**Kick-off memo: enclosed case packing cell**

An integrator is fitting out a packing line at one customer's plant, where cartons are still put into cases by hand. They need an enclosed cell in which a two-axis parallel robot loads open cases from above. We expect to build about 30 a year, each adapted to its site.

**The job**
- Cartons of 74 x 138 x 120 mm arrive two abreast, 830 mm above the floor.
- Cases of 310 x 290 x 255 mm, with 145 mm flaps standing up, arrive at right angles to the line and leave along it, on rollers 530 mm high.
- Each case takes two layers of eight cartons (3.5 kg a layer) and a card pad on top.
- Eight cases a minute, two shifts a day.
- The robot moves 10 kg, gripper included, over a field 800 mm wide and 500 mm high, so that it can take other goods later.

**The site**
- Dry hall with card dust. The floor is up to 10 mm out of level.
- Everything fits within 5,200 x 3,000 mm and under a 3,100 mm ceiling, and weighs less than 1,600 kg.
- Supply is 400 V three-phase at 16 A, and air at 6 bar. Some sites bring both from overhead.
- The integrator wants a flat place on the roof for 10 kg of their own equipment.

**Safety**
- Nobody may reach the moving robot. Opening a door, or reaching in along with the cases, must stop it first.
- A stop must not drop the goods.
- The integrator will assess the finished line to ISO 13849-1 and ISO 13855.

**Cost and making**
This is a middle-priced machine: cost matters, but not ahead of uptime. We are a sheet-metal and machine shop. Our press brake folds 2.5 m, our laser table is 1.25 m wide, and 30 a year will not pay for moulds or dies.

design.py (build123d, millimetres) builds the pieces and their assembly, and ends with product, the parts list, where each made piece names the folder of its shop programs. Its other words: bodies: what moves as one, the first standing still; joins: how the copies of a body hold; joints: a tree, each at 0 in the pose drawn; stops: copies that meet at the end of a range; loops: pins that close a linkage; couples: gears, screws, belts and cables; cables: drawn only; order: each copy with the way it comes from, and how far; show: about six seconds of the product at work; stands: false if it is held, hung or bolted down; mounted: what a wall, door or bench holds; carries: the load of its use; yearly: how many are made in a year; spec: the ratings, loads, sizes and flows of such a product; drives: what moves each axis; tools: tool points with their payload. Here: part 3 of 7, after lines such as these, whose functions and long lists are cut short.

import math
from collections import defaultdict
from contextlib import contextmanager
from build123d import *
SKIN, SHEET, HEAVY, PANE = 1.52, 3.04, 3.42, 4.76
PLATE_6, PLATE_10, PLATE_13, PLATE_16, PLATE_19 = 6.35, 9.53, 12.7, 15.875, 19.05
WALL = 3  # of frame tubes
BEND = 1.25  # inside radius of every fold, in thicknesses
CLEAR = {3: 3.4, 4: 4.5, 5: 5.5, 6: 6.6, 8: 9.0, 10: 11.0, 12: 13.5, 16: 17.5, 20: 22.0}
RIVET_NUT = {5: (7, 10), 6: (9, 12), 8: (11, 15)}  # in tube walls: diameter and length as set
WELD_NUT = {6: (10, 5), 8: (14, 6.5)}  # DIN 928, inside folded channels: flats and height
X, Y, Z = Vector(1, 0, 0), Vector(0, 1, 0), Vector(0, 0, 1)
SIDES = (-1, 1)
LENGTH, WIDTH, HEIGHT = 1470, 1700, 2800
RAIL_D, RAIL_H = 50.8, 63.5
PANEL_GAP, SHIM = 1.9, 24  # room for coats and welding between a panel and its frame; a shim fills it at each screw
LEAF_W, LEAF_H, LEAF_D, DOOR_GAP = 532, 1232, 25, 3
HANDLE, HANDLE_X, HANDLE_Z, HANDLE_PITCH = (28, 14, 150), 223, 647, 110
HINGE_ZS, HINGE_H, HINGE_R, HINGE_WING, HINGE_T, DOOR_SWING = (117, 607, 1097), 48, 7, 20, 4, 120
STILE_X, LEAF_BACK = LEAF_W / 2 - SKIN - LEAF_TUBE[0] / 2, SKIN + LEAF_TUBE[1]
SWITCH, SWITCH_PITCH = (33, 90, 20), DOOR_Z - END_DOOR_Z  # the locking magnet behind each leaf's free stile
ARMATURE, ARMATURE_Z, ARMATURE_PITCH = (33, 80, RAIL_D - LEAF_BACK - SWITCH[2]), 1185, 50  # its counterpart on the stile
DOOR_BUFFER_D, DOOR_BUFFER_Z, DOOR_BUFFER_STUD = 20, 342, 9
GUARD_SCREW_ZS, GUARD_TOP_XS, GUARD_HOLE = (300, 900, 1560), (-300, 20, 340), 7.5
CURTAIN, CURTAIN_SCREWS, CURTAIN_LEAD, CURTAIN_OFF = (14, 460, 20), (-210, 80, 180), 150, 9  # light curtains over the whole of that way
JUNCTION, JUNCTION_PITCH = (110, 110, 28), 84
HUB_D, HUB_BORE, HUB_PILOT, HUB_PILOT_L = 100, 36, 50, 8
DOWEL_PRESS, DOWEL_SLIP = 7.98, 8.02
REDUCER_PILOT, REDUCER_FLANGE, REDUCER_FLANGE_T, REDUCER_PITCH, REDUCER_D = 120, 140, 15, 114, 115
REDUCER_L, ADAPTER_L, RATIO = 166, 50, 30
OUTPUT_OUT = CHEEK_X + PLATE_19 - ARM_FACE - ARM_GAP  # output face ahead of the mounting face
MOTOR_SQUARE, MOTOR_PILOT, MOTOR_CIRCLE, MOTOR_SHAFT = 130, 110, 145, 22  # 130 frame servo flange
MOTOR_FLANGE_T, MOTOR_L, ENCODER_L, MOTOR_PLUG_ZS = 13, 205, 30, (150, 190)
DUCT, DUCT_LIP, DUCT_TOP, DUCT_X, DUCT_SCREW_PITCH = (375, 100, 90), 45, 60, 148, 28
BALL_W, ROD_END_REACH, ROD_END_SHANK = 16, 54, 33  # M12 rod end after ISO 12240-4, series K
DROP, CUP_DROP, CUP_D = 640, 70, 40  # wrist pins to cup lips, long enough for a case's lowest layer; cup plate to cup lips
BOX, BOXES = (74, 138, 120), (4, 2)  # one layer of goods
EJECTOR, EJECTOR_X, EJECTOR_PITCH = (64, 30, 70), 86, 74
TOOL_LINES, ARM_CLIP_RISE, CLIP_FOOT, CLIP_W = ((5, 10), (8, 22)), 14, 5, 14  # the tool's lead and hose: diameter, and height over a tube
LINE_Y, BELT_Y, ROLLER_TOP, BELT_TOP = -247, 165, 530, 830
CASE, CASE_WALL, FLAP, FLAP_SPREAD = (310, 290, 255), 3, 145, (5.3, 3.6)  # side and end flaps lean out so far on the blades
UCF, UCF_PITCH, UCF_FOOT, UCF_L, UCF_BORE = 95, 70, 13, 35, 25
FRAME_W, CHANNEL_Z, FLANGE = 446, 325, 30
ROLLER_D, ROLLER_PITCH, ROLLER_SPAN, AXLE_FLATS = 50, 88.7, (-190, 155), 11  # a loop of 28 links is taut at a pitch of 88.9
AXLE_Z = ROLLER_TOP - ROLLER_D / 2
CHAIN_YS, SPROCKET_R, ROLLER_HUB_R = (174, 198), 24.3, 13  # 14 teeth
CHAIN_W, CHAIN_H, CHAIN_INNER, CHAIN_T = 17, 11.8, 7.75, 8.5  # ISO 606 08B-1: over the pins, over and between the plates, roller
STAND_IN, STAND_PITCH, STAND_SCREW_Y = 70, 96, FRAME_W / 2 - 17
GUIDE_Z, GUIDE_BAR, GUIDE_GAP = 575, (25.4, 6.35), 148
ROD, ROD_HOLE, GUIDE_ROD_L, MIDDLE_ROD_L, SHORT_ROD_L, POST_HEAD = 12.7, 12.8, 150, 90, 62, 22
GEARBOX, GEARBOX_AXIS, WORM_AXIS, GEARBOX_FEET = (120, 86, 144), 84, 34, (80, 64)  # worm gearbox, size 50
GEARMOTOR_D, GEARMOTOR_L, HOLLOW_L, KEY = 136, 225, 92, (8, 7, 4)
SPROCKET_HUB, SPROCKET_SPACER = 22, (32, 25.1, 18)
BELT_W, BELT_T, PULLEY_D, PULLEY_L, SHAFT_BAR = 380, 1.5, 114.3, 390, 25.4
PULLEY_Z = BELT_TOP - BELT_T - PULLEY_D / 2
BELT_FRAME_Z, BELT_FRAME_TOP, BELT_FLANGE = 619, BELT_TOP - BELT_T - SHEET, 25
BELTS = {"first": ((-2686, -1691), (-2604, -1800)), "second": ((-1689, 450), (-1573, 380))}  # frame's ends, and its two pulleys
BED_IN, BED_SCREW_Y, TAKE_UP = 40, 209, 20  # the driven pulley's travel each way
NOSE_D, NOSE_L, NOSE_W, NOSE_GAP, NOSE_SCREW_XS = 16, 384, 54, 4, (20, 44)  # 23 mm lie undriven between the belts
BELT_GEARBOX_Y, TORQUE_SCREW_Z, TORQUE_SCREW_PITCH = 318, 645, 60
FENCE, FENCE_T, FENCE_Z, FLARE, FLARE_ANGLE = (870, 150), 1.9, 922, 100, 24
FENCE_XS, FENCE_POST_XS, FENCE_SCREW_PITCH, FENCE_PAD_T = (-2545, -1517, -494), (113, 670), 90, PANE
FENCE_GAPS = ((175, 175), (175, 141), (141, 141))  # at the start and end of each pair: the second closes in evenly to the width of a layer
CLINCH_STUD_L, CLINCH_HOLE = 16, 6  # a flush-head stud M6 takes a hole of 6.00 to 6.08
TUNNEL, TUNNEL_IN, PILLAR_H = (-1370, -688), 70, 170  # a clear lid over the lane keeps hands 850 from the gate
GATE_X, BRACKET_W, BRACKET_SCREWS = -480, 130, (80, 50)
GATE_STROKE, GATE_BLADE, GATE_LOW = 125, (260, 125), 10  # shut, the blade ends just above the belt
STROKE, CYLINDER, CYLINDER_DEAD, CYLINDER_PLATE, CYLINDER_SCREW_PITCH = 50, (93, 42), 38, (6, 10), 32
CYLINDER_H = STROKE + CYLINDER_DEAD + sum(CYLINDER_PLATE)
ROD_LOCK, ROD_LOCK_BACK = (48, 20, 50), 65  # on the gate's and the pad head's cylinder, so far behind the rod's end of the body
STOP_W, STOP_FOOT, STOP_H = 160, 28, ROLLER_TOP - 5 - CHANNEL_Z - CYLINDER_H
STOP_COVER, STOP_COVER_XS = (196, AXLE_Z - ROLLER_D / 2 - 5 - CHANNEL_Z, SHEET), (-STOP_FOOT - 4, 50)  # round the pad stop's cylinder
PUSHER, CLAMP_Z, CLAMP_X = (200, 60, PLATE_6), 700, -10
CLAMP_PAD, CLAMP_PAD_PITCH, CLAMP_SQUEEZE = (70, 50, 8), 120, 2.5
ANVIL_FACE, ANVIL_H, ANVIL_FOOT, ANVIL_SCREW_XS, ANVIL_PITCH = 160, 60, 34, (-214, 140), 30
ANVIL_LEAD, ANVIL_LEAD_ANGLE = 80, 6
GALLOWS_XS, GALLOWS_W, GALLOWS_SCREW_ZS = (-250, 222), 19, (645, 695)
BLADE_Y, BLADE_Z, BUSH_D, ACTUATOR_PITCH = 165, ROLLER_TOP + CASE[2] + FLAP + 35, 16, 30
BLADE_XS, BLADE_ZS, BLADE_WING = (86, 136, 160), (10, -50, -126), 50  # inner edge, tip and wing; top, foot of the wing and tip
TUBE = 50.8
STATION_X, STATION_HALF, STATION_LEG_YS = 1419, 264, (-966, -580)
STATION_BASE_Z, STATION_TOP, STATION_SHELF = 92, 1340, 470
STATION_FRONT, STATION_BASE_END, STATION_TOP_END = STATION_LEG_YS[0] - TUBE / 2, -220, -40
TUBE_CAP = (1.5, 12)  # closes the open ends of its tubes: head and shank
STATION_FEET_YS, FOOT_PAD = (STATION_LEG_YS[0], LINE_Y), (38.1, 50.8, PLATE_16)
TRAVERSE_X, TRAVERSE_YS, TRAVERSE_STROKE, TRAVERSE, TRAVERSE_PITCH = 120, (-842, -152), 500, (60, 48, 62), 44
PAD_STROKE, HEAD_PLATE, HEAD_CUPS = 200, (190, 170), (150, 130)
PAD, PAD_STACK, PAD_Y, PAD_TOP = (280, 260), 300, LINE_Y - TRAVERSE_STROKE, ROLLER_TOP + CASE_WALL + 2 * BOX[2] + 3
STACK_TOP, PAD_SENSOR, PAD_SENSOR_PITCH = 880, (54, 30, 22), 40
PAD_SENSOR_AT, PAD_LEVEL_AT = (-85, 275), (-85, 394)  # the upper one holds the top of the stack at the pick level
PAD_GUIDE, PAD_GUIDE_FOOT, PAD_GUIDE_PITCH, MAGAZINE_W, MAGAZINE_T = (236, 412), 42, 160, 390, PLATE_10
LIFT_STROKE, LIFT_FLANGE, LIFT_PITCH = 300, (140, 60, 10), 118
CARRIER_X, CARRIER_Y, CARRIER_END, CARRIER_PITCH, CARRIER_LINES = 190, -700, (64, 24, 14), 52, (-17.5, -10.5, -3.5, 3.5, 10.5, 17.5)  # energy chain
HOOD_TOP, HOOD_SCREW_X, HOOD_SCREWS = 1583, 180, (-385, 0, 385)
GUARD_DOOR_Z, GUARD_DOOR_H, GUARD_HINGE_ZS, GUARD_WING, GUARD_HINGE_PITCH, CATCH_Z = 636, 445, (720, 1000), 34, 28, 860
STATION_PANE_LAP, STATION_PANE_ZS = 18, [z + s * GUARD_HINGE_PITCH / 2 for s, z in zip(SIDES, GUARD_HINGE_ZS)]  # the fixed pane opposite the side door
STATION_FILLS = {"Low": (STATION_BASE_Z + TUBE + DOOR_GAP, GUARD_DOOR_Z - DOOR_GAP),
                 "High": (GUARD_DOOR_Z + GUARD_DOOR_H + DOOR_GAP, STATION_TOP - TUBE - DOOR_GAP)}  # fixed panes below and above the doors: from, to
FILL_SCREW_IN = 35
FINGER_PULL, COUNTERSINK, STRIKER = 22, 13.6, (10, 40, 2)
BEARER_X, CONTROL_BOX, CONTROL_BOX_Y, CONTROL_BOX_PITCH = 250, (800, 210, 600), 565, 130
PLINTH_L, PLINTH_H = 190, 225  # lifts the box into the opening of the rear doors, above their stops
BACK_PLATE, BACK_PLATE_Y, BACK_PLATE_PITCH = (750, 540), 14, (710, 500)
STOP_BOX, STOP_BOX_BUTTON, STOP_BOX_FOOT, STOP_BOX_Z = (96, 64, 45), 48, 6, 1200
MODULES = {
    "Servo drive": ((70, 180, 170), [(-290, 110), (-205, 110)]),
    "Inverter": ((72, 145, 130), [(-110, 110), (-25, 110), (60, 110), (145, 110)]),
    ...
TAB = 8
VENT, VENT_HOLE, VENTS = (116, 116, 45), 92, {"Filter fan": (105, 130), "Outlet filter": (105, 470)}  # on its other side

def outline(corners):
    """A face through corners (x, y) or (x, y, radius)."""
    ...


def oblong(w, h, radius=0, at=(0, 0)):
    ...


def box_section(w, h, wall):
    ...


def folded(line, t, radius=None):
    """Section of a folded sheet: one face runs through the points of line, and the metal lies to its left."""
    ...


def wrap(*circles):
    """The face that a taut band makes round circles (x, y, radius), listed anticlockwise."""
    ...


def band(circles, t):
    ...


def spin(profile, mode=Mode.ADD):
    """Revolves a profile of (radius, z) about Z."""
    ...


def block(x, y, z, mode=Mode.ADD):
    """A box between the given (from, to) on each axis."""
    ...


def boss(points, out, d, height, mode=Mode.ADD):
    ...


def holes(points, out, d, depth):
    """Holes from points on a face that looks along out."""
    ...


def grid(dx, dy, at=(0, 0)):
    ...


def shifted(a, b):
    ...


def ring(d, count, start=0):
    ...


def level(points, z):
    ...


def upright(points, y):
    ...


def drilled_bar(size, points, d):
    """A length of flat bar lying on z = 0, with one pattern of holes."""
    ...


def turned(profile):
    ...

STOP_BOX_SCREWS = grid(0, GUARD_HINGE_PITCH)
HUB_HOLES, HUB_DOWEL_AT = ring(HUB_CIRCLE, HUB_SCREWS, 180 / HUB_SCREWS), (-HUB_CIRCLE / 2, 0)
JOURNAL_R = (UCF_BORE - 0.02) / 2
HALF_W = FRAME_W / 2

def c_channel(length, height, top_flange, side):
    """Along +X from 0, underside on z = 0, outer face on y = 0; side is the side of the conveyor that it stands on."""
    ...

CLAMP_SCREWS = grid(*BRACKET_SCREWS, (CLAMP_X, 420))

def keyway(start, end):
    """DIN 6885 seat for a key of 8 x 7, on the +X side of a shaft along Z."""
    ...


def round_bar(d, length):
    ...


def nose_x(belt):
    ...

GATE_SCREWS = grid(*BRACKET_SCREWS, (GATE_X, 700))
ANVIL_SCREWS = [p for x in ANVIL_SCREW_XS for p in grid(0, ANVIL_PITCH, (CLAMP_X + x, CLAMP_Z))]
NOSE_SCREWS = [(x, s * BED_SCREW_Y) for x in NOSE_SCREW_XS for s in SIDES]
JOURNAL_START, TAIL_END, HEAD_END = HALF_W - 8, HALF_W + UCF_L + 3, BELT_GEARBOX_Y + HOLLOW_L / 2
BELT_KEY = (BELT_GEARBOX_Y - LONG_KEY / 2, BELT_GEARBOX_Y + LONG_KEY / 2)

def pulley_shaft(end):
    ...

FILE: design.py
def make_tail_shaft():
    with BuildPart() as part:
        pulley_shaft(TAIL_END)
    return part.part


def make_head_shaft():
    with BuildPart() as part:
        pulley_shaft(HEAD_END)
        keyway(*BELT_KEY)
    return part.part


TORQUE_TOP = PULLEY_Z - GEARBOX_AXIS


def make_torque_bracket():
    reach = BELT_GEARBOX_Y - HALF_W
    with BuildPart() as part:
        extrude(Plane.YZ * folded([(reach + GEARBOX[1] / 2 + 5, 0), (0, 0), (0, BELT_FRAME_Z + 5 - TORQUE_TOP)], PANE), BRACKET_W / 2, both=True)
        holes(level(grid(*GEARBOX_FEET, (0, reach)), 0), Z, CLEAR[8], PANE)
        with BuildSketch(Plane.XZ):
            with Locations(*grid(TORQUE_SCREW_PITCH, 0, (0, TORQUE_SCREW_Z - TORQUE_TOP))):  # it slides with the pulley
                SlotCenterToCenter(2 * TAKE_UP, CLEAR[8])
        extrude(amount=PANE + 1, both=True, mode=Mode.SUBTRACT)
    return part.part


def fence_sheet(*hole_sizes):
    """Its working face is y = 0, with nothing proud of it; the entry flares toward +Y. Each post has a pair of holes."""
    flare = Vector(-FLARE, 0).rotate(Axis.Z, -FLARE_ANGLE)
    with BuildPart() as part:
        extrude(folded([(flare.X, flare.Y), (0, 0), (FENCE[0], 0)], FENCE_T), FENCE[1] / 2, both=True)
        for x, d in zip(FENCE_POST_XS, hole_sizes):
            holes(upright(grid(0, FENCE_SCREW_PITCH, (x, 0)), 0), -Y, d, FENCE_T)
    return part.part


def make_fence():
    return fence_sheet(CLINCH_HOLE, CLINCH_HOLE)


def make_last_fence():
    """The product stop's screws pass its second pair of holes."""
    return fence_sheet(CLINCH_HOLE, CLEAR[6])


def make_fence_pad():
    return drilled_bar((GUIDE_BAR[0], FENCE_SCREW_PITCH + 26, FENCE_PAD_T), grid(0, FENCE_SCREW_PITCH), CLEAR[6])


PRODUCT_STOP_X, PRODUCT_STOP_H = BOX[0] * BOXES[0] / 2 + 0.5, 130
PRODUCT_STOP_SCREW = FENCE_XS[-1] + FENCE_POST_XS[-1] - PRODUCT_STOP_X


def make_product_stop():
    """A U between the last two fences, its face on x = 0;"""
    half, leg = FENCE_GAPS[-1][1], PRODUCT_STOP_SCREW + 22
    with BuildPart() as part:
        extrude(folded([(leg, half), (0, half), (0, -half), (leg, -half)], SHEET), PRODUCT_STOP_H / 2, both=True)
        for s in SIDES:
            holes(upright(grid(0, FENCE_SCREW_PITCH, (PRODUCT_STOP_SCREW, 0)), s * half), s * Y, CLEAR[6], SHEET)
        holes([(0, BOX[1] / 2, 0)], -X, 12, SHEET)
    return part.part


GATE_Z = BELT_TOP + GATE_LOW + GATE_BLADE[1] + 2 * GATE_STROKE + CYLINDER_DEAD + sum(CYLINDER_PLATE)  # underside of the bracket's arm
GATE_CELL = (-46, BOX[1] / 2 - HALF_W)


def make_gate_bracket():
    """Stands on the far frame's face, y = 0,"""
    with BuildPart() as part:
        line = [(-HALF_W - 70, 0), (0, 0), (0, GATE_SCREWS[0][1] - 20 - GATE_Z)]
        extrude(Plane.YZ * folded(line, PLATE_6), BRACKET_W / 2, both=True)
        holes([(x - GATE_X, 0, z - GATE_Z) for x, z in GATE_SCREWS], -Y, CLEAR[8], PLATE_6)
        holes(level(grid(0, CYLINDER_SCREW_PITCH, (0, -HALF_W)), 0), -Z, CLEAR[8], PLATE_6)
        holes([(*GATE_CELL, 0)], -Z, CLEAR[12], PLATE_6)
    return part.part


# ================================================================ case station
def stop_blade(width, height):
    """Its face is x = 0, and its foot lies on z = 0."""
    with BuildPart() as part:
        extrude(Plane.XZ * folded([(0, height), (0, 0), (STOP_FOOT + 12, 0)], PANE), width / 2, both=True)
        holes(level(grid(0, CYLINDER_SCREW_PITCH, (STOP_FOOT, 0)), 0), -Z, CLEAR[6], PANE)
    return part.part


def make_stop_blade():
    return stop_blade(STOP_W, STOP_H)


def make_stop_cover():
    """Three walls round a stop's cylinder, with holes for its hoses and lead; they stand on the tray, z = 0."""
    (width, height, thickness), (near, far) = STOP_COVER, STOP_COVER_XS
    with BuildPart() as part:
        extrude(folded([(near, -width / 2), (far, -width / 2), (far, width / 2), (near, width / 2)], thickness), height)
        holes([(far, 0, 12), (far, 0, STROKE + CYLINDER_DEAD - 20), (far, -CYLINDER[0] / 2 - 30, 40)], X, 10, thickness)
    return part.part


def make_stop_cover_back():
    return make_slab(STOP_COVER, 0)


def make_gate_blade():
    return stop_blade(*GATE_BLADE)


CLAMP_BACK = CASE[1] / 2 + CLAMP_PAD[2] - CLAMP_SQUEEZE + PUSHER[2] + STROKE + CYLINDER_H - HALF_W


def make_clamp_bracket():
    """A Z on the near channel's face, y = 0, with the cylinder on its upper leg."""
    low, knee = CLAMP_SCREWS[0][1] - 20 - CLAMP_Z, -200
    with BuildPart() as part:
        extrude(Plane.YZ * folded([(0, low), (0, knee), (-CLAMP_BACK, knee), (-CLAMP_BACK, 90)], PLATE_6), BRACKET_W / 2, both=True)
        holes([(x - CLAMP_X, 0, z - CLAMP_Z) for x, z in CLAMP_SCREWS], Y, CLEAR[8], PLATE_6)
        holes(upright(grid(CYLINDER_SCREW_PITCH, 0), -CLAMP_BACK), Y, CLEAR[8], PLATE_6)
        holes([(0, -CLAMP_BACK, CLAMP_CELL_Z)], Y, 12, PLATE_6)
    return part.part


CLAMP_CELL_Z = 62


def slide_plate(size):
    """Goes on a cylinder's plate, with countersunk screws."""
    with BuildPart() as part:
        extrude(oblong(*size[:2], 8), size[2])
        with Locations(*level(grid(CYLINDER_SCREW_PITCH, 0), size[2])):
            CounterSinkHole(CLEAR[6] / 2, COUNTERSINK / 2, counter_sink_angle=90)
    return part.part


def make_pusher():
    return slide_plate(PUSHER)


GALLOWS_BACK = BELT_Y - HALF_W - LINE_Y


def make_case_anvil():
    """A hat on the belt's frame, y = 0, that the clamp presses the case against; its shallow lead-in starts behind the guide rail."""
    rise, half = GALLOWS_BACK - CASE[1] / 2 - SHEET, ANVIL_FACE / 2
    entry = rise - ANVIL_LEAD * math.tan(math.radians(ANVIL_LEAD_ANGLE))
    first, last = -half - ANVIL_LEAD - entry, half + rise
    line = [(last + ANVIL_FOOT, 0), (last, 0), (half, -rise), (-half, -rise), (-half - ANVIL_LEAD, -entry), (first, 0), (first - ANVIL_FOOT, 0)]
    with BuildPart() as part:
        extrude(folded(line, SHEET), ANVIL_H / 2, both=True)
        holes([(x - CLAMP_X, 0, z - CLAMP_Z) for x, z in ANVIL_SCREWS], Y, CLEAR[6], SHEET)
    return part.part


ACTUATOR_SCREWS = [p for s in SIDES for p in grid(ACTUATOR_PITCH, 0, (s * BLADE_Y, 0))]


def make_gallows():
    """Stands on the belt's frame and carries both blade shafts over the cases; the shafts lie on y = 0."""
    foot, inner, arm = GALLOWS_SCREW_ZS[0] - 15 - BLADE_Z, GALLOWS_BACK - GALLOWS_W, 21
    with BuildPart() as part:
        extrude(outline([(inner, foot, 3), (GALLOWS_BACK, foot, 3), (GALLOWS_BACK, arm, 6), (-GALLOWS_BACK, arm, 6), (-GALLOWS_BACK, -arm, 6),
                         (inner, -arm, 6)]), PLATE_13)
        with Locations(*grid(2 * BLADE_Y, 0)):
            Hole(BUSH_D / 2)
        with Locations(*ACTUATOR_SCREWS):
            Hole(CLEAR[5] / 2)
        holes([(GALLOWS_BACK, z - BLADE_Z, PLATE_13 / 2) for z in GALLOWS_SCREW_ZS], X, 6, GALLOWS_W)
    return part.part


BLADE_SHAFT = (GALLOWS_XS[0] - 12, GALLOWS_XS[1] + 76)


def make_blade_shaft():
    return round_bar(ROD, BLADE_SHAFT[1] - BLADE_SHAFT[0])


def make_flap_blade():
    """About its shaft. As it swings down into a corner of the case, its face opens the side flap, and its slanted edge wedges the end flap out onto its wing."""
    (inner, tip, wing), (top, foot, bottom), face = BLADE_XS, BLADE_ZS, -ROD / 2
    root, shoulder = wing - (BEND + 2) * SHEET, foot - BEND * SHEET
    with BuildPart() as part:
        extrude(Plane.XY.offset(foot) * folded([(wing, face - BLADE_WING), (wing, face), (inner, face)], SHEET), top - foot)
        tongue = outline([(inner, foot), (inner, bottom, 8), (tip, bottom, 8), (wing, shoulder, 1), (root, shoulder), (root, foot)])
        extrude(Plane.XZ.offset(-face) * tongue, SHEET)
    return part.part


def make_left_flap_blade():
    with BuildPart() as part:
        add(make_flap_blade())
        mirror(about=Plane.YZ, mode=Mode.REPLACE)
    return part.part


# ================================================================ pad station
STATION_LEG_L, STATION_CROSS_L = STATION_TOP - STATION_BASE_Z - 2 * TUBE, 2 * STATION_HALF - TUBE
STATION_LEG_Z = STATION_BASE_Z + TUBE


def station_tube(plane, length):
    extrude(plane * box_section(TUBE, TUBE, WALL), length)


def make_station_base():
    with BuildPart() as part:
        station_tube(Plane(Vector(), X, Y), STATION_BASE_END - STATION_FRONT)
        holes([(0, y - STATION_FRONT, -TUBE / 2) for y in STATION_FEET_YS], -Z, CLEAR[16], 2 * WALL)
    return part.part


HOOD_SIDE_NUTS, HOOD_END_NUTS = [(TUBE / 2, y, 0) for y in HOOD_SCREWS], [(s * HOOD_SCREW_X, -TUBE / 2, 0) for s in SIDES]
HINGE_NUTS = upright([p for z in GUARD_HINGE_ZS for p in grid(0, GUARD_HINGE_PITCH, (0, z - STATION_LEG_Z))], -TUBE / 2)


def catch_nuts(out):
    return [out * TUBE / 2 + Z * (z - STATION_LEG_Z) for _, z in grid(0, GUARD_HINGE_PITCH, (0, CATCH_Z))]


def make_station_top():
    """About its middle; the hood's screws go into its +X face."""
    length = STATION_TOP_END - STATION_FRONT
    with BuildPart() as part:
        station_tube(Plane((0, -length / 2, 0), X, Y), length)
        holes(HOOD_SIDE_NUTS, X, RIVET_NUT[6][0], 2 * WALL)
    return part.part


def fill_nuts(out):
    return [out * TUBE / 2 + Z * (z - STATION_LEG_Z) for low, high in STATION_FILLS.values() for z in (low + FILL_SCREW_IN, high - FILL_SCREW_IN)]


def make_station_leg():
    with BuildPart() as part:
        station_tube(Plane.XY, STATION_LEG_L)
        holes(HINGE_NUTS, -Y, RIVET_NUT[5][0], 2 * WALL)
        holes(fill_nuts(-Y), -Y, RIVET_NUT[5][0], 2 * WALL)
    return part.part


PANE_NUTS = [(-TUBE / 2, 0, z - STATION_LEG_Z) for z in STATION_PANE_ZS]


def make_pane_leg():
    with BuildPart() as part:
        add(make_station_leg())
        holes(PANE_NUTS, -X, RIVET_NUT[5][0], 2 * WALL)
        holes(fill_nuts(-X), -X, RIVET_NUT[5][0], 2 * WALL)
    return part.part


def make_catch_leg():
    with BuildPart() as part:
        station_tube(Plane.XY, STATION_LEG_L)
        for out in (-X, Y):
            holes(catch_nuts(out), out, RIVET_NUT[5][0], 2 * WALL)
        for out in (X, -Y):
            holes(fill_nuts(out), out, RIVET_NUT[5][0], 2 * WALL)
    return part.part


CROSS_SCREW_X = TRAVERSE_X + TRAVERSE_PITCH / 2
SHELF_NUTS, TRAVERSE_NUTS = level(grid(2 * CROSS_SCREW_X, 0), TUBE / 2), level(grid(TRAVERSE_PITCH, 0, (TRAVERSE_X, 0)), TUBE / 2)

TRAVERSE_NUTS.append((CARRIER_X, 0, TUBE / 2))


def make_station_cross():
    with BuildPart() as part:
        station_tube(Plane.YZ.offset(-STATION_CROSS_L / 2), STATION_CROSS_L)
        holes(SHELF_NUTS[:1] + TRAVERSE_NUTS, Z, RIVET_NUT[6][0], 2 * WALL)
        holes(HOOD_END_NUTS, -Y, RIVET_NUT[6][0], 2 * WALL)
    return part.part


def make_foot_pad():
    return drilled_bar(FOOT_PAD, [(0, 0)], 16)


HOOD_H = HOOD_TOP - PANE - STATION_TOP + TUBE
HOOD = (2 * (STATION_HALF + PANEL_GAP) + TUBE, STATION_TOP_END - STATION_FRONT + 2 * PANEL_GAP)


def clear_sheet(width, height, screws, radius=0):
    with BuildPart() as part:
        extrude(oblong(width, height, radius, (0, height / 2)), PANE)
        if screws:
            with Locations(*screws):
                Hole(CLEAR[6] / 2)
    return part.part


def make_hood_side():
    return clear_sheet(HOOD[1], HOOD_H, [(y, TUBE / 2) for y in HOOD_SCREWS])


def make_hood_end():
    return clear_sheet(HOOD[0] + 2 * PANE, HOOD_H, grid(2 * HOOD_SCREW_X, 0, (0, TUBE / 2)))


def make_hood_lid():
    return clear_sheet(HOOD[0] + 2 * PANE, HOOD[1] + 2 * PANE, [])


FRONT_GUARD_W = STATION_CROSS_L - 2 * DOOR_GAP
SIDE_GUARD_W = STATION_LEG_YS[1] - STATION_LEG_YS[0] - TUBE - 2 * DOOR_GAP


def guard_door(width, hand):
    spots = [p for z in GUARD_HINGE_ZS for p in grid(0, GUARD_HINGE_PITCH, (hand * (width - TUBE) / 2, z - GUARD_DOOR_Z))]
    with BuildPart() as part:
        add(clear_sheet(width, GUARD_DOOR_H, spots, 5))
        with Locations((-hand * (width / 2 - 45), CATCH_Z - GUARD_DOOR_Z)):
            Hole(FINGER_PULL / 2)
    return part.part


def make_front_guard_door():
    return guard_door(FRONT_GUARD_W, -1)


def make_side_guard_door():
    return guard_door(SIDE_GUARD_W, 1)


LEG_SPAN = STATION_LEG_YS[1] - STATION_LEG_YS[0]
STATION_PANE_SCREWS = [(LEG_SPAN / 2, z - GUARD_DOOR_Z) for z in STATION_PANE_ZS] + [(-LEG_SPAN / 2, STATION_PANE_ZS[0] - GUARD_DOOR_Z)]
STATION_BUTTON_AT = (-LEG_SPAN / 2, GUARD_HINGE_ZS[1] - GUARD_DOOR_Z)


def fill_screws(name, span):
    low, high = STATION_FILLS[name]
    return grid(span, high - low - 2 * FILL_SCREW_IN, (0, (high - low) / 2))


def station_fill(name, span):
    """A fixed pane below or above the doors, screwed to two legs."""
    low, high = STATION_FILLS[name]
    return clear_sheet(span + 2 * STATION_PANE_LAP, high - low, fill_screws(name, span), 5)


def make_low_front_pane():
    return station_fill("Low", 2 * STATION_HALF)


def make_high_front_pane():
    return station_fill("High", 2 * STATION_HALF)


def make_low_side_pane():
    return station_fill("Low", LEG_SPAN)


def make_high_side_pane():
    return station_fill("High", LEG_SPAN)


def make_station_pane():
    """The stop button's screws hold its upper rear corner."""
    with BuildPart() as part:
        add(clear_sheet(LEG_SPAN + 2 * STATION_PANE_LAP, GUARD_DOOR_H, STATION_PANE_SCREWS + [shifted(STATION_BUTTON_AT, p) for p in STOP_BOX_SCREWS], 5))
        with Locations(shifted(STATION_BUTTON_AT, (STOP_BOX_BUTTON, 0))):
            Hole(GUARD_HOLE / 2)
    return part.part


MAGAZINE_SCREWS = [(s * CROSS_SCREW_X, y - PAD_Y) for s in SIDES for y in STATION_LEG_YS]
PAD_GUIDE_PLACES = [Rot(0, 0, 90 * k) * Pos(0, PAD[1 - k % 2] / 2 + 1) for k in range(4)]
PAD_GUIDE_SCREWS = grid(PAD_GUIDE_PITCH, 0, (0, PAD_GUIDE_FOOT - 14))


def make_magazine_base():
    front, back = STATION_LEG_YS[0] - PAD_Y - 20, STATION_LEG_YS[1] - PAD_Y + 20
    with BuildPart() as part:
        with BuildSketch():
            with Locations((0, (front + back) / 2)):
                RectangleRounded(MAGAZINE_W, back - front, 8)
            RectangleRounded(CYLINDER[0] + 3, CYLINDER[1] + 2, 3, mode=Mode.SUBTRACT)
        extrude(amount=MAGAZINE_T)
        with Locations(*MAGAZINE_SCREWS):
            Hole(CLEAR[6] / 2)
        with Locations(*grid(LIFT_PITCH, 0), *[place * Pos(x, y) for place in PAD_GUIDE_PLACES for x, y in PAD_GUIDE_SCREWS]):
            Hole(6 / 2)
    return part.part


def make_pad_guide():
    width, height = PAD_GUIDE
    with BuildPart() as part:
        extrude(Plane.YZ * folded([(0, height), (0, 0), (PAD_GUIDE_FOOT, 0)], SHEET), width / 2, both=True)
        with BuildSketch(Plane.XZ):
            with Locations((0, 0.6 * height), (0, 0.9 * height)):
                SlotOverall(100, 14)
        extrude(amount=SHEET + 1, both=True, mode=Mode.SUBTRACT)
        holes(level(PAD_GUIDE_SCREWS, 0), -Z, CLEAR[6], SHEET)
        for at in (PAD_SENSOR_AT, PAD_LEVEL_AT):
            holes(upright(grid(PAD_SENSOR_PITCH, 0, at), 0), -Y, 3, SHEET)
            holes(upright([at], 0), -Y, 12, SHEET)
    return part.part


def make_pad_table():
    return slide_plate((PAD[0] - 10, PAD[1] - 10, PLATE_6))


HEAD_Z = PAD_TOP + CUP_DROP  # underside of the head plate, lowered
PAD_CYLINDER_Z = HEAD_Z + PLATE_10 + 2 * PAD_STROKE + CYLINDER_DEAD + sum(CYLINDER_PLATE)
CARRIAGE_TOP, CARRIAGE_SCREWS = STATION_TOP + TRAVERSE[2], grid(0, 50, (TRAVERSE_X, 0))


def make_head_bracket():
    """A Z from the carriage over to the lifting cylinder's base, which hangs under z = 0."""
    drop, knee = CARRIAGE_TOP - PAD_CYLINDER_Z, TRAVERSE_X - 45
    with BuildPart() as part:
        extrude(Plane.XZ * folded([(-52, 0), (knee, 0), (knee, drop), (CARRIER_X + CARRIER_END[0] / 2 + 2, drop)], PANE), 40, both=True)
        holes(level(grid(CYLINDER_SCREW_PITCH, 0), 0), -Z, CLEAR[8], PANE)
        holes(level(CARRIAGE_SCREWS, drop), -Z, CLEAR[6], PANE)
        holes(level(grid(CARRIER_PITCH, 0, (CARRIER_X, 0)), drop), -Z, 5, PANE)
    return part.part


CARRIER_SHELF_SCREWS = [(0, y) for y in TRAVERSE_YS]


def make_carrier_shelf():
    """The energy chain's lower run lies on it, beside the traverse."""
    with BuildPart() as part:
        extrude(oblong(CARRIER_END[0] + 4, TRAVERSE_YS[1] - TRAVERSE_YS[0] + 30, 3, (0, sum(TRAVERSE_YS) / 2)), PANE)
        with Locations(*CARRIER_SHELF_SCREWS):
            Hole(CLEAR[6] / 2)
        with Locations(*grid(CARRIER_PITCH, 0, (0, CARRIER_Y))):
            Hole(5 / 2)
    return part.part


HEAD_EJECTOR_Y, DISTRIBUTOR_AT = 52, (-66, 0)


def make_head_plate():
    with BuildPart() as part:
        extrude(oblong(*HEAD_PLATE, 14), PLATE_10)
        with Locations(*grid(*HEAD_CUPS)):
            Hole(12 / 2)
        with Locations(*grid(CYLINDER_SCREW_PITCH, 0)):
            Hole(CLEAR[6] / 2)
        with Locations(*grid(EJECTOR_PITCH, 0, (0, HEAD_EJECTOR_Y)), DISTRIBUTOR_AT):
            Hole(5 / 2)
    return part.part


# ================================================================ controls
PLINTH_Y = CONTROL_BOX[1] / 2 + 10
CONTROL_BOX_SCREWS = grid(2 * BEARER_X, CONTROL_BOX_PITCH, (0, PLINTH_Y))


def make_bearer():
    with BuildPart() as part:
        extrude(Plane.XZ * box_section(RAIL_D, RAIL_H, WALL), WIDTH / 2 - RAIL_D, both=True)
        holes([(0, 0, -RAIL_H / 2)], -Z, 5, 2 * WALL)  # vent for welding
    return part.part


def make_plinth():
    with BuildPart() as part:
        c_channel(PLINTH_L, PLINTH_H, FLANGE, 1)
        holes(level(grid(CONTROL_BOX_PITCH, 0, (PLINTH_L / 2, STAND_SCREW_Y - HALF_W)), PLINTH_H), Z, CLEAR[6], HEAVY)
    return part.part


def tab_screws(size, at=(0, 0)):
    return grid(0, size[1] + 2 * TAB, at)


def make_back_plate():
    with BuildPart() as part:
        extrude(oblong(*BACK_PLATE, 5), PLATE_6)
        with Locations(*grid(*BACK_PLATE_PITCH)):
            Hole(CLEAR[6] / 2)
        with Locations(*[p for size, spots in MODULES.values() for at in spots for p in tab_screws(size, at)]):
            Hole(5 / 2)
    return part.part


# ================================================================ standard parts
CAP_HEAD = {3: (5.5, 2.5), 5: (8.5, 4), 6: (10, 5), 8: (13, 6), 10: (16, 8), 12: (18, 10)}
BUTTON_HEAD = {5: (9.5, 2.75, 3), 6: (10.5, 3.3, 4), 8: (14, 4.4, 5)}
HEXAGON = {5: (8, 3.5, 4.7), 6: (10, 4, 5.2), 8: (13, 5.3, 6.8), 10: (16, 6.4, 8.4), 12: (18, 7.5, 10.8), 16: (24, 10, 14.8), 20: (30, 12.5, 18)}


def hexagon(flats):
    return outline(ring(flats / math.cos(math.pi / 6), 6))


def shank(d, length):
    return [(0, -length), (d / 2 - 0.6, -length), (d / 2, 0.6 - length), (d / 2, 0)]


def make_cap_screw(d, length):
    head, key = CAP_HEAD[d]
    with BuildPart() as part:
        spin([*shank(d, length), (head / 2, 0), (head / 2, d), (0, d)])
        extrude(Plane.XY.offset(d) * hexagon(key), -0.55 * d, mode=Mode.SUBTRACT)
    return part.part


def make_button_screw(d, length):
    head, height, key = BUTTON_HEAD[d]
    with BuildPart() as part:
        spin([*shank(d, length), (head / 2, 0), (head / 2, 0.3 * height), (0.33 * head, height), (0, height)])
        extrude(Plane.XY.offset(height) * hexagon(key), -0.6 * height, mode=Mode.SUBTRACT)
    return part.part


def make_bolt(d, length):
    with BuildPart() as part:
        spin([*shank(d, length), (0, 0)])
        extrude(hexagon(HEXAGON[d][0]), HEXAGON[d][1])
    return part.part


def make_flat_screw(d, length):
    with BuildPart() as part:
        spin([*shank(d, length)[:3], (d / 2, -0.62 * d), (1.12 * d, 0), (0, 0)])
        extrude(hexagon(BUTTON_HEAD[d][2]), -0.44 * d, mode=Mode.SUBTRACT)
    return part.part


def make_set_screw(d, length):
    with BuildPart() as part:
        spin([*shank(d, length), (0, 0)])
        extrude(hexagon(d / 2), -0.39 * length, mode=Mode.SUBTRACT)
    return part.part


def make_nut(d, height=None, collar=0):
    flats, height = HEXAGON[d][0], height or HEXAGON[d][2]
    with BuildPart() as part:
        extrude(hexagon(flats), height)
        if collar:
            boss([(0, 0, height)], Z, 0.94 * flats, collar)
        Hole(d / 2)
    return part.part


RIVET_GRIP = 4


def make_rivet_nut(d):
    """Its thin head, and the bulge that bears on the back of the wall and fills the room up to the thread, are left out."""
    outside, length = RIVET_NUT[d]
    return turned([(d / 2, -length), (outside / 2, -length), (outside / 2, 0), (d / 2 + 0.3, 0), (d / 2 + 0.3, -RIVET_GRIP), (d / 2, -RIVET_GRIP)])


def make_tube_cap():
    """Its head lies on the tube's end, z = 0; its ribs are drawn as they sit in the bore."""
    (head, depth), bore = TUBE_CAP, TUBE - 2 * WALL + 0.04
    with BuildPart() as part:
        extrude(oblong(TUBE, TUBE, 2 * WALL), head)
        extrude(oblong(bore, bore, WALL), -depth)
        extrude(oblong(bore - 4, bore - 4, 1), -depth, mode=Mode.SUBTRACT)
    return part.part


def make_weld_nut(d):
    return drilled_bar((WELD_NUT[d][0], *WELD_NUT[d]), [(0, 0)], d)


EARTH_STUD_L = 14


def make_earth_stud():
    return turned([(0, 0), (5, 0), (5, 2), (6, 2), (6, 3), (5, 3), (5, 8), (3, 8), (3, EARTH_STUD_L), (0, EARTH_STUD_L)])


def make_dowel(d, length):
    return turned([(0, 0), (0.4 * d, 0), (d / 2, 0.6), (d / 2, length - 0.6), (0.4 * d, length), (0, length)])


def make_stud(d, length):
    return turned([*shank(d, length), (0, 0)])


def make_clinch_stud():
    """Its ribbed head is pressed in flush with the sheet, on z = 0; what of it sinks into the metal round the hole is left out."""
    ribs = CLINCH_HOLE / 2 + 0.03
    return turned([*shank(6, CLINCH_STUD_L)[:3], (3, -FENCE_T), (ribs, -FENCE_T), (ribs, 0), (0, 0)])


def make_pillar():
    with BuildPart() as part:
        spin([*shank(6, 12), (0, 0)])
        extrude(hexagon(HEXAGON[6][0]), PILLAR_H)
        holes([(0, 0, PILLAR_H)], Z, 6, 14)
    return part.part


# ================================================================ bought units
def hinge_wing(hand, hole):
    """With a hole size, a longer wing that takes two screws."""
    block((hand * 1.5, hand * (GUARD_WING if hole else HINGE_WING)), (HINGE_R - HINGE_T, HINGE_R), (-HINGE_H / 2, HINGE_H / 2))
    if hole:
        holes(hinge_screws(hand, HINGE_R), Y, hole, HINGE_T)


def hinge_screws(hand, y):
    return upright(grid(0, GUARD_HINGE_PITCH, (hand * (TUBE + DOOR_GAP) / 2, 0)), y)


def make_hinge_pin_half(hole=None):
    """The axis is Z; both wings bear on y = HINGE_R, this one toward -X. Its heel ends the swing."""
    with BuildPart() as part:
        hinge_wing(-1, hole)
        heel = [Vector(x, HINGE_R - HINGE_T).rotate(Axis.Z, -DOOR_SWING) for x in (0, 16)]
        extrude(outline([(p.X, p.Y) for p in heel] + [(-12, -11), (-13, HINGE_R - 1), (-2, HINGE_R - 1)]), HINGE_H / 2, both=True)
        boss([(0, 0, -HINGE_H / 2)], Z, 2 * HINGE_R - 0.4, HINGE_H)
        boss([(0, 0, -HINGE_H / 4)], Z, 2 * HINGE_R + 1, HINGE_H / 2, Mode.SUBTRACT)
        boss([(0, 0, -HINGE_H / 2)], Z, 6, HINGE_H)
    return part.part


def make_hinge_eye_half(hole=None):
    with BuildPart() as part:
        hinge_wing(1, hole)
        boss([(0, 0, -HINGE_H / 2)], Z, 2 * HINGE_R + 1, HINGE_H, Mode.SUBTRACT)
        boss([(0, 0, 0.05 - HINGE_H / 4)], Z, 2 * HINGE_R - 0.4, HINGE_H / 2 - 0.1)
        block((0, HINGE_R + 2), (HINGE_R - HINGE_T, HINGE_R - 0.5), (0.05 - HINGE_H / 4, HINGE_H / 4 - 0.05))
        Hole(6.1 / 2)
    return part.part


def make_door_handle():
    w, depth, h = HANDLE
    with BuildPart() as part:
        extrude(oblong(w, h, 6), depth)
        extrude(Plane.XY.offset(depth) * oblong(w - 12, HANDLE_PITCH - 20, 5), 4 - depth, mode=Mode.SUBTRACT)
        holes(level(grid(0, HANDLE_PITCH), 0), -Z, 5, 11)
    return part.part


def make_door_switch():
    """Its back is z = 0; the armature of the shut leaf lies against its magnet face."""
    with BuildPart() as part:
        add(make_slab(SWITCH, 3))
        holes(level(grid(0, SWITCH_PITCH), 0), -Z, 6, 15)
    return part.part


def make_door_armature():
    return drilled_bar(ARMATURE, grid(0, ARMATURE_PITCH), 5)


def make_door_buffer():
    r, height = DOOR_BUFFER_D / 2, RAIL_D - LEAF_BACK
    return turned([*shank(6, DOOR_BUFFER_STUD), (r, 0), (r, height, 2), (0, height)])


def make_light_curtain():
    with BuildPart() as part:
        extrude(oblong(*CURTAIN[:2], 2), CURTAIN[2])
        holes([(0, y, 0) for y in CURTAIN_SCREWS], -Z, 5, 10)
    return part.part


def make_junction_box():
    with BuildPart() as part:
        extrude(oblong(JUNCTION[0], JUNCTION[1], 6), JUNCTION[2])
        chamfer(part.edges().group_by(Axis.Z)[-1], 2)
        holes(level(grid(JUNCTION_PITCH, 0), JUNCTION[2]), Z, CLEAR[5], JUNCTION[2])
        holes(level(grid(JUNCTION_PITCH, 0), JUNCTION[2]), Z, 10, 8)
        for s in SIDES:
            boss([(s * JUNCTION[0] / 2, y, JUNCTION[2] / 2) for y in (-25, 25)], s * X, 14, 10)
    return part.part


MOTOR_SCREWS = ring(MOTOR_CIRCLE, 4, 45)


def make_reducer_housing():
    """The mounting face is z = 0; the motor goes on at +Z."""
    with BuildPart() as part:
        boss([(0, 0, 0)], -Z, REDUCER_PILOT - 0.02, PLATE_19 - 1)
        extrude(oblong(REDUCER_FLANGE, REDUCER_FLANGE, 12), REDUCER_FLANGE_T)
        spin([(0, 0), (REDUCER_D / 2 + 4, 0), (REDUCER_D / 2 + 4, 60), (REDUCER_D / 2, 64), (REDUCER_D / 2, REDUCER_L), (0, REDUCER_L)])
        extrude(Plane.XY.offset(REDUCER_L) * oblong(MOTOR_SQUARE, MOTOR_SQUARE, 8), -ADAPTER_L)
        holes(level(grid(REDUCER_PITCH, REDUCER_PITCH), 0), -Z, CLEAR[10], REDUCER_FLANGE_T)
        holes([(0, 0, -PLATE_19)], -Z, HUB_D + 0.2, PLATE_19 + 30)
        holes([(0, 0, REDUCER_L)], Z, MOTOR_PILOT + 0.02, 7)
        holes([(0, 0, REDUCER_L)], Z, 56, 62)
        holes([(CLAMP_SCREW[0], -MOTOR_SQUARE / 2, CLAMP_SCREW[2])], -Y, 12, MOTOR_SQUARE / 2)
        holes([(0, 0, REDUCER_L)], Z, 20.1, REDUCER_L)
        holes(level(MOTOR_SCREWS, REDUCER_L), Z, 8, 20)
        for s in SIDES:
            holes([(s * MOTOR_SQUARE / 2, 0, z) for z in DUCT_TAPS], s * X, 6, 12)
    return part.part


CLAMP_SCREW = (16.5, -8, REDUCER_L - 28)
DUCT_TAPS = [REDUCER_L - ADAPTER_L / 2 + s * DUCT_SCREW_PITCH / 2 for s in SIDES]


def make_reducer_output():
    with BuildPart() as part:
        boss([(0, 0, -OUTPUT_OUT)], Z, HUB_D, OUTPUT_OUT + 29.9)
        holes([(0, 0, -OUTPUT_OUT)], -Z, HUB_PILOT, HUB_PILOT_L + 1)
        holes(level(HUB_HOLES, -OUTPUT_OUT), -Z, 8, 23)
        holes([(*HUB_DOWEL_AT, -OUTPUT_OUT)], -Z, DOWEL_SLIP, 10)
    return part.part


def make_reducer_input():
    """Sun shaft with the slit clamping hub for the motor's shaft."""
    with BuildPart() as part:
        spin([(0, 30.4), (10, 30.4), (10, REDUCER_L - 61.9), (25, REDUCER_L - 61.9), (25, REDUCER_L - 12), (0, REDUCER_L - 12)])
        holes([(0, 0, REDUCER_L - 12)], Z, MOTOR_SHAFT, 45)
        block((0, 26), (-1, 1), (REDUCER_L - 57, REDUCER_L), Mode.SUBTRACT)
        boss([CLAMP_SCREW], -Y, 11, 20, Mode.SUBTRACT)
        holes([CLAMP_SCREW], -Y, CLEAR[6], -CLAMP_SCREW[1])
        holes([CLAMP_SCREW], -Y, 6, 32)
    return part.part


def make_servo_housing():
    """Flange face on z = 0; stator and brake, then the encoder's cap. The two plugs look along -Y."""
    half, cut = MOTOR_SQUARE / 2 - 2, 27
    with BuildPart() as part:
        boss([(0, 0, 0)], -Z, MOTOR_PILOT, 5)
        extrude(oblong(MOTOR_SQUARE, MOTOR_SQUARE, 8), MOTOR_FLANGE_T)
        extrude(outline([(half, cut - half), (half, half - cut), (half - cut, half - cut, 9), (half - cut, half), (cut - half, half), (cut - half, half - cut, 9),
                         (-half, half - cut), (-half, cut - half), (cut - half, cut - half, 9), (cut - half, -half), (half - cut, -half),
                         (half - cut, cut - half, 9)]), MOTOR_L)
        boss([(0, 0, MOTOR_L)], Z, 96, ENCODER_L)
        boss([(0, -half, z) for z in MOTOR_PLUG_ZS], -Y, 28, 26)
        holes(level(MOTOR_SCREWS, 0), -Z, CLEAR[8], MOTOR_FLANGE_T)
        holes([(0, 0, -5)], -Z, 25.1, MOTOR_L + 20)
        holes([(0, 0, 30)], -Z, 62, 110)
    return part.part


def make_servo_shaft():
    return turned([(0, -55), (MOTOR_SHAFT / 2 - 1, -55), (MOTOR_SHAFT / 2, -54), (MOTOR_SHAFT / 2, -5), (12.5, -5), (12.5, 30.1), (30, 30.1), (30, 139.9),
                   (12.5, 139.9), (12.5, MOTOR_L + 10), (0, MOTOR_L + 10)])


def make_flange_bearing():
    with BuildPart() as part:
        extrude(oblong(UCF, UCF, 12), UCF_FOOT)
        spin([(0, 0), (35, 0), (35, UCF_FOOT), (31, 27), (0, 27)])
        Hole(34.1 / 2)
        with Locations(*grid(UCF_PITCH, UCF_PITCH)):
            Hole(CLEAR[10] / 2)
    return part.part


def make_bearing_insert():
    """Inner ring with its slit locking collar."""
    with BuildPart() as part:
        spin([(UCF_BORE / 2, 2), (17, 2), (17, 27.1), (21, 27.1), (21, UCF_L), (UCF_BORE / 2, UCF_L)])
        block((0, 21), (-1, 1), (27.1, UCF_L), Mode.SUBTRACT)
    return part.part


def make_arm_clip():
    """Its foot goes under the screw of the arm's stay."""
    with BuildPart() as part:
        block((-10, 26), (-9, 9), (0, CLIP_FOOT))
        block((26 - CLIP_W, 26), (-9, 9), (0, ARM_CLIP_RISE + TOOL_LINES[-1][1] + 8))
        Hole(CLEAR[8] / 2)
        for d, rise in TOOL_LINES:
            holes([(26, 0, ARM_CLIP_RISE + rise)], X, d + 0.2, CLIP_W)
    return part.part


def make_tube_clip(tube):
    """A slit ring; the lines pass on its +X side."""
    with BuildPart() as part:
        extrude(wrap((0, 0, tube / 2 + 3), (tube / 2 + TOOL_LINES[-1][1], 0, 7)), CLIP_W / 2, both=True)
        Hole(tube / 2)
        block((-tube, 0), (-1, 1), (-CLIP_W, CLIP_W), Mode.SUBTRACT)
        for d, rise in TOOL_LINES:
            holes([(tube / 2 + rise, 0, CLIP_W / 2)], Z, d + 0.2, CLIP_W)
    return part.part


def make_rod_end():
    """The ball's axis is Z and the stud runs along +X."""
    with BuildPart() as part:
        Cylinder(16, 12)
        boss([(12, 0, 0)], X, 12, ROD_END_REACH - 12)
        Sphere(11.15, mode=Mode.SUBTRACT)
    return part.part


def make_rod_end_ball():
    with BuildPart() as part:
        Sphere(11.1)
        Box(30, 30, BALL_W, mode=Mode.INTERSECT)
        Hole(12 / 2)
    return part.part


def make_cup_stem():
    """Sprung stem with an M12 barrel; z = 0 is the underside of the plate that it screws into."""
    return turned([(2, -38), (7, -38), (7, -30), (4, -30), (4, -27), (6.5, -27), (6.5, -6), (9, -6), (9, 0), (6, 0), (6, 22), (4.5, 22), (4.5, 34), (2, 34)])


def make_cup():
    """Bellows cup, its lip on z = 0."""
    r, top = CUP_D / 2, CUP_DROP - 38
    return turned([(r - 1.5, 0), (r, 0), (11, 8), (r - 2, 13), (11, 18), (r - 2, 23), (9, 28), (9, top + 6), (7, top + 6), (7, top), (2, top), (2, 27),
                   (r - 6, 23), (7.5, 18), (r - 6, 13), (7.5, 8)])


def make_air_fitting():
    return turned([(1.2, -4.5), (2.5, -4.5), (2.5, 0), (5, 0), (5, 14), (1.2, 14)])


FEED_FITTING_H, DISTRIBUTOR = 20, (18, 30)


def make_feed_fitting():
    return turned([(2.6, -6), (4, -6), (4, 0), (7, 0), (7, FEED_FITTING_H), (2.6, FEED_FITTING_H)])


def make_distributor():
    return turned([*shank(5, 8), (DISTRIBUTOR[0] / 2, 0), (DISTRIBUTOR[0] / 2, DISTRIBUTOR[1]), (0, DISTRIBUTOR[1])])


def make_ejector():
    length, width, height = EJECTOR
    with BuildPart() as part:
        extrude(oblong(EJECTOR_PITCH + 12, 16, 4), 4)
        extrude(oblong(length - 4, width, 3), height)
        boss([(x, 0, height) for x in (-18, 0, 18)], Z, 12, 10)
        with Locations(*grid(EJECTOR_PITCH, 0)):
            Hole(CLEAR[5] / 2)
    return part.part


def make_layer():
    """Eight boxes, side by side."""
    with BuildPart() as part:
        extrude(oblong(BOX[0] * BOXES[0], BOX[1] * BOXES[1]), BOX[2])
        with Locations((0, 0, BOX[2])):
            with GridLocations(BOX[0], 0, BOXES[0] - 1, 1):
                Box(1.5, BOX[1] * BOXES[1], 4, mode=Mode.SUBTRACT)
            Box(BOX[0] * BOXES[0], 1.5, 4, mode=Mode.SUBTRACT)
    return part.part


def make_roller(outer=SPROCKET_R):
    """Steel tube on bearings, with a double sprocket at +Z; the teeth are left plain."""
    (start, end), r, hub, bore = ROLLER_SPAN, ROLLER_D / 2, ROLLER_HUB_R, 6.45
    sprockets = [p for y, root in zip(CHAIN_YS, (SPROCKET_R, outer)) for p in ((hub, y - 3.6), (root, y - 3.6), (root, y + 3.6), (hub, y + 3.6))]
    return turned([(bore, start), (r, start), (r, end), (hub, end), *sprockets[:-1], (bore, CHAIN_YS[1] + 3.6), (bore, end - 12), (r - 1.5, end - 12),
                   (r - 1.5, start + 12), (bore, start + 12)])


def make_roller_axle():
    """The hexagon is pushed back through its collars against a spring, so a roller goes in and out alone, with its loops hung on it."""
    inside = HALF_W - HEAVY - 0.05
    with BuildPart() as part:
        extrude(hexagon(AXLE_FLATS), HALF_W + 3, both=True)
        ends = part.edges().group_by(Axis.Z)
        chamfer(ends[0] + ends[-1], 1)
        boss([(0, 0, -inside)], Z, 16, inside + ROLLER_SPAN[0] - 0.05)
        boss([(0, 0, inside)], -Z, 16, inside - CHAIN_YS[1] - 3.65)
    return part.part


def chain(*sprockets):
    """Drawn as a plain band over its pins and plates, with a groove down to its rollers for the sprockets' roots."""
    lip = (CHAIN_H - CHAIN_T) / 2
    with BuildPart() as part:
        extrude(band([(x, y, root - lip) for x, y, root in sprockets], CHAIN_H), CHAIN_W / 2, both=True)
        extrude(wrap(*sprockets), CHAIN_INNER / 2, both=True, mode=Mode.SUBTRACT)
    return part.part


def make_chain_loop(driven=SPROCKET_R, pitch=ROLLER_PITCH):
    return chain((-pitch / 2, 0, SPROCKET_R), (pitch / 2, 0, driven))


def make_drive_chain():
    return chain((-ROLLER_PITCH / 2, 0, SPROCKET_R), (0, CHANNEL_Z + GEARBOX_AXIS - AXLE_Z, SPROCKET_R), (ROLLER_PITCH / 2, 0, SPROCKET_R))


def make_belt(belt):
    wheels = [*((x, 0, PULLEY_D / 2) for x in BELTS[belt][1]), (nose_x(belt), (PULLEY_D - NOSE_D) / 2, NOSE_D / 2)]
    with BuildPart() as part:
        extrude(band([(x - wheels[0][0], y, r) for x, y, r in wheels], BELT_T), BELT_W / 2, both=True)
    return part.part


NOSE_CHEEK, NOSE_PIN = 5, 8


def make_nose_bar():
    """About its roller's axis, Y; its ears lie on the belt's frames. The bearings between the roller's segments are left out."""
    r, half = NOSE_D / 2, NOSE_L / 2 + NOSE_CHEEK
    with BuildPart() as part:
        block((1 - r, NOSE_W), (-half, half), (-r, r))
        block((r + 1, NOSE_W), (-HALF_W, HALF_W), (r - SHEET, r))
        block((-r, r + 1), (-NOSE_L / 2 - 0.05, NOSE_L / 2 + 0.05), (-r, r), Mode.SUBTRACT)
        holes([(0, half, 0)], Y, NOSE_PIN + 0.1, 2 * half)
        holes(level(NOSE_SCREWS, r), Z, CLEAR[6], SHEET)
    return part.part


def make_nose_roller():
    with BuildPart() as part:
        Cylinder(NOSE_D / 2, NOSE_L, rotation=(90, 0, 0))
        Cylinder(NOSE_PIN / 2, NOSE_L + 2 * NOSE_CHEEK, rotation=(90, 0, 0))
    return part.part


def make_gearmotor():
    """Stands on z = 0; the output runs along Y and the motor lies toward -X."""
    length, width, height = GEARBOX
    with BuildPart() as part:
        extrude(Plane.XZ * oblong(length, height, 10, (0, height / 2)), width / 2, both=True)
        for start, d, reach in ((0, 66, 12), (12, 120, 12), (24, GEARMOTOR_D - 12, GEARMOTOR_L - 82), (GEARMOTOR_L - 58, GEARMOTOR_D, 58)):
            boss([(-length / 2 - start, 0, WORM_AXIS)], -X, d, reach)
        block((-length / 2 - 130, -length / 2 - 50), (-38, 38), (WORM_AXIS, WORM_AXIS + 100))
        holes([(0, width / 2, GEARBOX_AXIS)], Y, 40.1, width)
        holes([(0, 12.1, GEARBOX_AXIS)], Y, 60.2, 24.2)
        holes(level(grid(*GEARBOX_FEET), 0), -Z, 8, 16)
    return part.part


def keyed_bore(start, end):
    holes([(0, 0, end)], Z, UCF_BORE, end - start)
    block((0, UCF_BORE / 2 + 3.3), (-KEY[0] / 2, KEY[0] / 2), (start, end), Mode.SUBTRACT)


def make_gearmotor_output():
    with BuildPart() as part:
        Cylinder(20, HOLLOW_L)
        Cylinder(30, 24)
        keyed_bore(-HOLLOW_L / 2, HOLLOW_L / 2)
    return part.part


SPROCKET_SCREW = (-JOURNAL_R - 8, 0, 9)


def make_sprocket():
    with BuildPart() as part:
        spin([(0, 0), (21, 0), (21, SPROCKET_HUB - 3.6), (SPROCKET_R, SPROCKET_HUB - 3.6), (SPROCKET_R, SPROCKET_HUB + 3.6), (0, SPROCKET_HUB + 3.6)])
        keyed_bore(0, SPROCKET_HUB + 3.6)
        holes([(-21, 0, SPROCKET_SCREW[2])], -X, 6, 12)
    return part.part


def make_key(length):
    with BuildPart() as part:
        extrude(Plane.YZ.offset(JOURNAL_R - KEY[2]) * oblong(KEY[0], length, KEY[0] / 2), KEY[1])
    return part.part


def guide_bores(stroke, mode, slack):
    top = stroke + CYLINDER_DEAD + CYLINDER_PLATE[0]
    boss(level(grid(66, 0), top), -Z, 16 + slack, top - 4 + slack, mode)
    boss([(0, 0, top)], -Z, 12 + slack, top - 18 + slack, mode)


def make_cylinder(stroke, flange=False, lock=False):
    """Body of a guided cylinder: its base is z = 0, and it pushes toward +Z."""
    length = stroke + CYLINDER_DEAD
    with BuildPart() as part:
        extrude(oblong(*CYLINDER, 3), length)
        if flange:
            extrude(Plane.XY.offset(length) * oblong(*LIFT_FLANGE[:2], 5), -LIFT_FLANGE[2])
            holes(level(grid(LIFT_PITCH, 0), length), Z, CLEAR[6], LIFT_FLANGE[2])
        if lock:
            face = (0, -CYLINDER[1] / 2 - ROD_LOCK[1], length - ROD_LOCK_BACK)
            extrude(Plane(face, X, Y) * oblong(ROD_LOCK[0], ROD_LOCK[2], 6), ROD_LOCK[1])
            boss([face], -Y, 12, 10)
        guide_bores(stroke, Mode.SUBTRACT, 0.1)
        holes(level(grid(CYLINDER_SCREW_PITCH, 0), 0), -Z, 8, 15)
        boss([(0, -CYLINDER[1] / 2, z) for z in (12, length - 20)], -Y, 12, 10)
    return part.part


def make_cylinder_slide(stroke):
    top = stroke + CYLINDER_DEAD + sum(CYLINDER_PLATE)
    with BuildPart() as part:
        extrude(Plane.XY.offset(top) * oblong(CYLINDER[0] - 2, CYLINDER[1] - 4, 3), -CYLINDER_PLATE[1])
        guide_bores(stroke, Mode.ADD, 0)
        holes(level(grid(CYLINDER_SCREW_PITCH, 0), top), Z, 6, CYLINDER_PLATE[1])
    return part.part


def make_rotary_actuator():
    with BuildPart() as part:
        extrude(oblong(44, 42, 6), 52)
        holes(level(grid(ACTUATOR_PITCH, 0), 0), -Z, 5, 12)
        Hole(20.1 / 2)
    return part.part


ACTUATOR_SET_SCREW = (0, ROD / 2 + 8, 61)


def make_rotary_output():
    with BuildPart() as part:
        spin([(ROD / 2 + 0.02, 0.5), (10, 0.5), (10, 52.1), (15, 52.1), (15, 69), (ROD / 2 + 0.02, 69)])
        holes([(0, 15, ACTUATOR_SET_SCREW[2])], Y, 6, 12)
    return part.part


def make_bush():
    return turned([(ROD / 2 + 0.04, -PLATE_13), (BUSH_D / 2 + 0.02, -PLATE_13), (BUSH_D / 2 + 0.02, 0), (10, 0), (10, 1.5), (ROD / 2 + 0.04, 1.5)])


def make_photocell():
    return turned([(0, 0), (6, 0), (6, 45), (4, 45), (4, 55), (0, 55)])


def make_pad_sensor():
    with BuildPart() as part:
        extrude(oblong(*PAD_SENSOR[:2], 4), PAD_SENSOR[2])
        with Locations(*grid(PAD_SENSOR_PITCH, 0)):
            Hole(CLEAR[3] / 2)
    return part.part


def make_traverse():
    """Rodless cylinder along Y, about its middle, with a foot at each end."""
    half = (TRAVERSE_YS[1] - TRAVERSE_YS[0]) / 2
    with BuildPart() as part:
        block((-15, 15), (-half - 15, half + 15), (0, TRAVERSE[1]))
        for s in SIDES:
            block((-TRAVERSE[0] / 2, TRAVERSE[0] / 2), (s * half - 15, s * half + 15), (0, 8))
            block((-15, 15), (s * (TRAVERSE_STROKE / 2 + 50), s * (half + 15)), (0, TRAVERSE[2] - 3))
        holes(level(grid(TRAVERSE_PITCH, 2 * half), 8), Z, CLEAR[6], 8)
    return part.part


def make_traverse_carriage():
    with BuildPart() as part:
        block((-TRAVERSE[0] / 2 + 5, TRAVERSE[0] / 2 - 5), (-50, 50), (15, TRAVERSE[2]))
        block((-15.05, 15.05), (-50, 50), (0, TRAVERSE[1] + 0.05), Mode.SUBTRACT)
        holes([(0, y, TRAVERSE[2]) for _, y in CARRIAGE_SCREWS], Z, 6, 12)
    return part.part


def make_levelling_foot():
    return turned([(0, 0), (42, 0), (42, 8), (18, 18), (12, 26), (8, 26), (8, 115), (0, 115)])


def make_door_catch():
    """Lies on z = 0; the striker of the shut door bears on its -Y side."""
    with BuildPart() as part:
        block((-24, 24), (PANE + STRIKER[2] - TUBE / 2, 8), (0, 14))
        holes(level(grid(GUARD_HINGE_PITCH, 0), 14), Z, CLEAR[5], 14)
    return part.part


def make_slab(size, radius):
    with BuildPart() as part:
        extrude(oblong(*size[:2], radius), size[2])
    return part.part

def make_vent():
    """A louvred hood with a mounting tab above and below it."""
    width, height, depth = VENT
    with BuildPart() as part:
        extrude(oblong(24, height + 4 * TAB, 3), 3)
        extrude(oblong(width, height, 5), depth)
        extrude(oblong(VENT_HOLE, VENT_HOLE), depth - 3, mode=Mode.SUBTRACT)
        with Locations((0, 0, depth)):
            with GridLocations(0, 15, 1, 6):
                Box(VENT_HOLE - 8, 7, 8, mode=Mode.SUBTRACT)
        holes(level(tab_screws(VENT), 3), Z, CLEAR[5], 3)
    return part.part
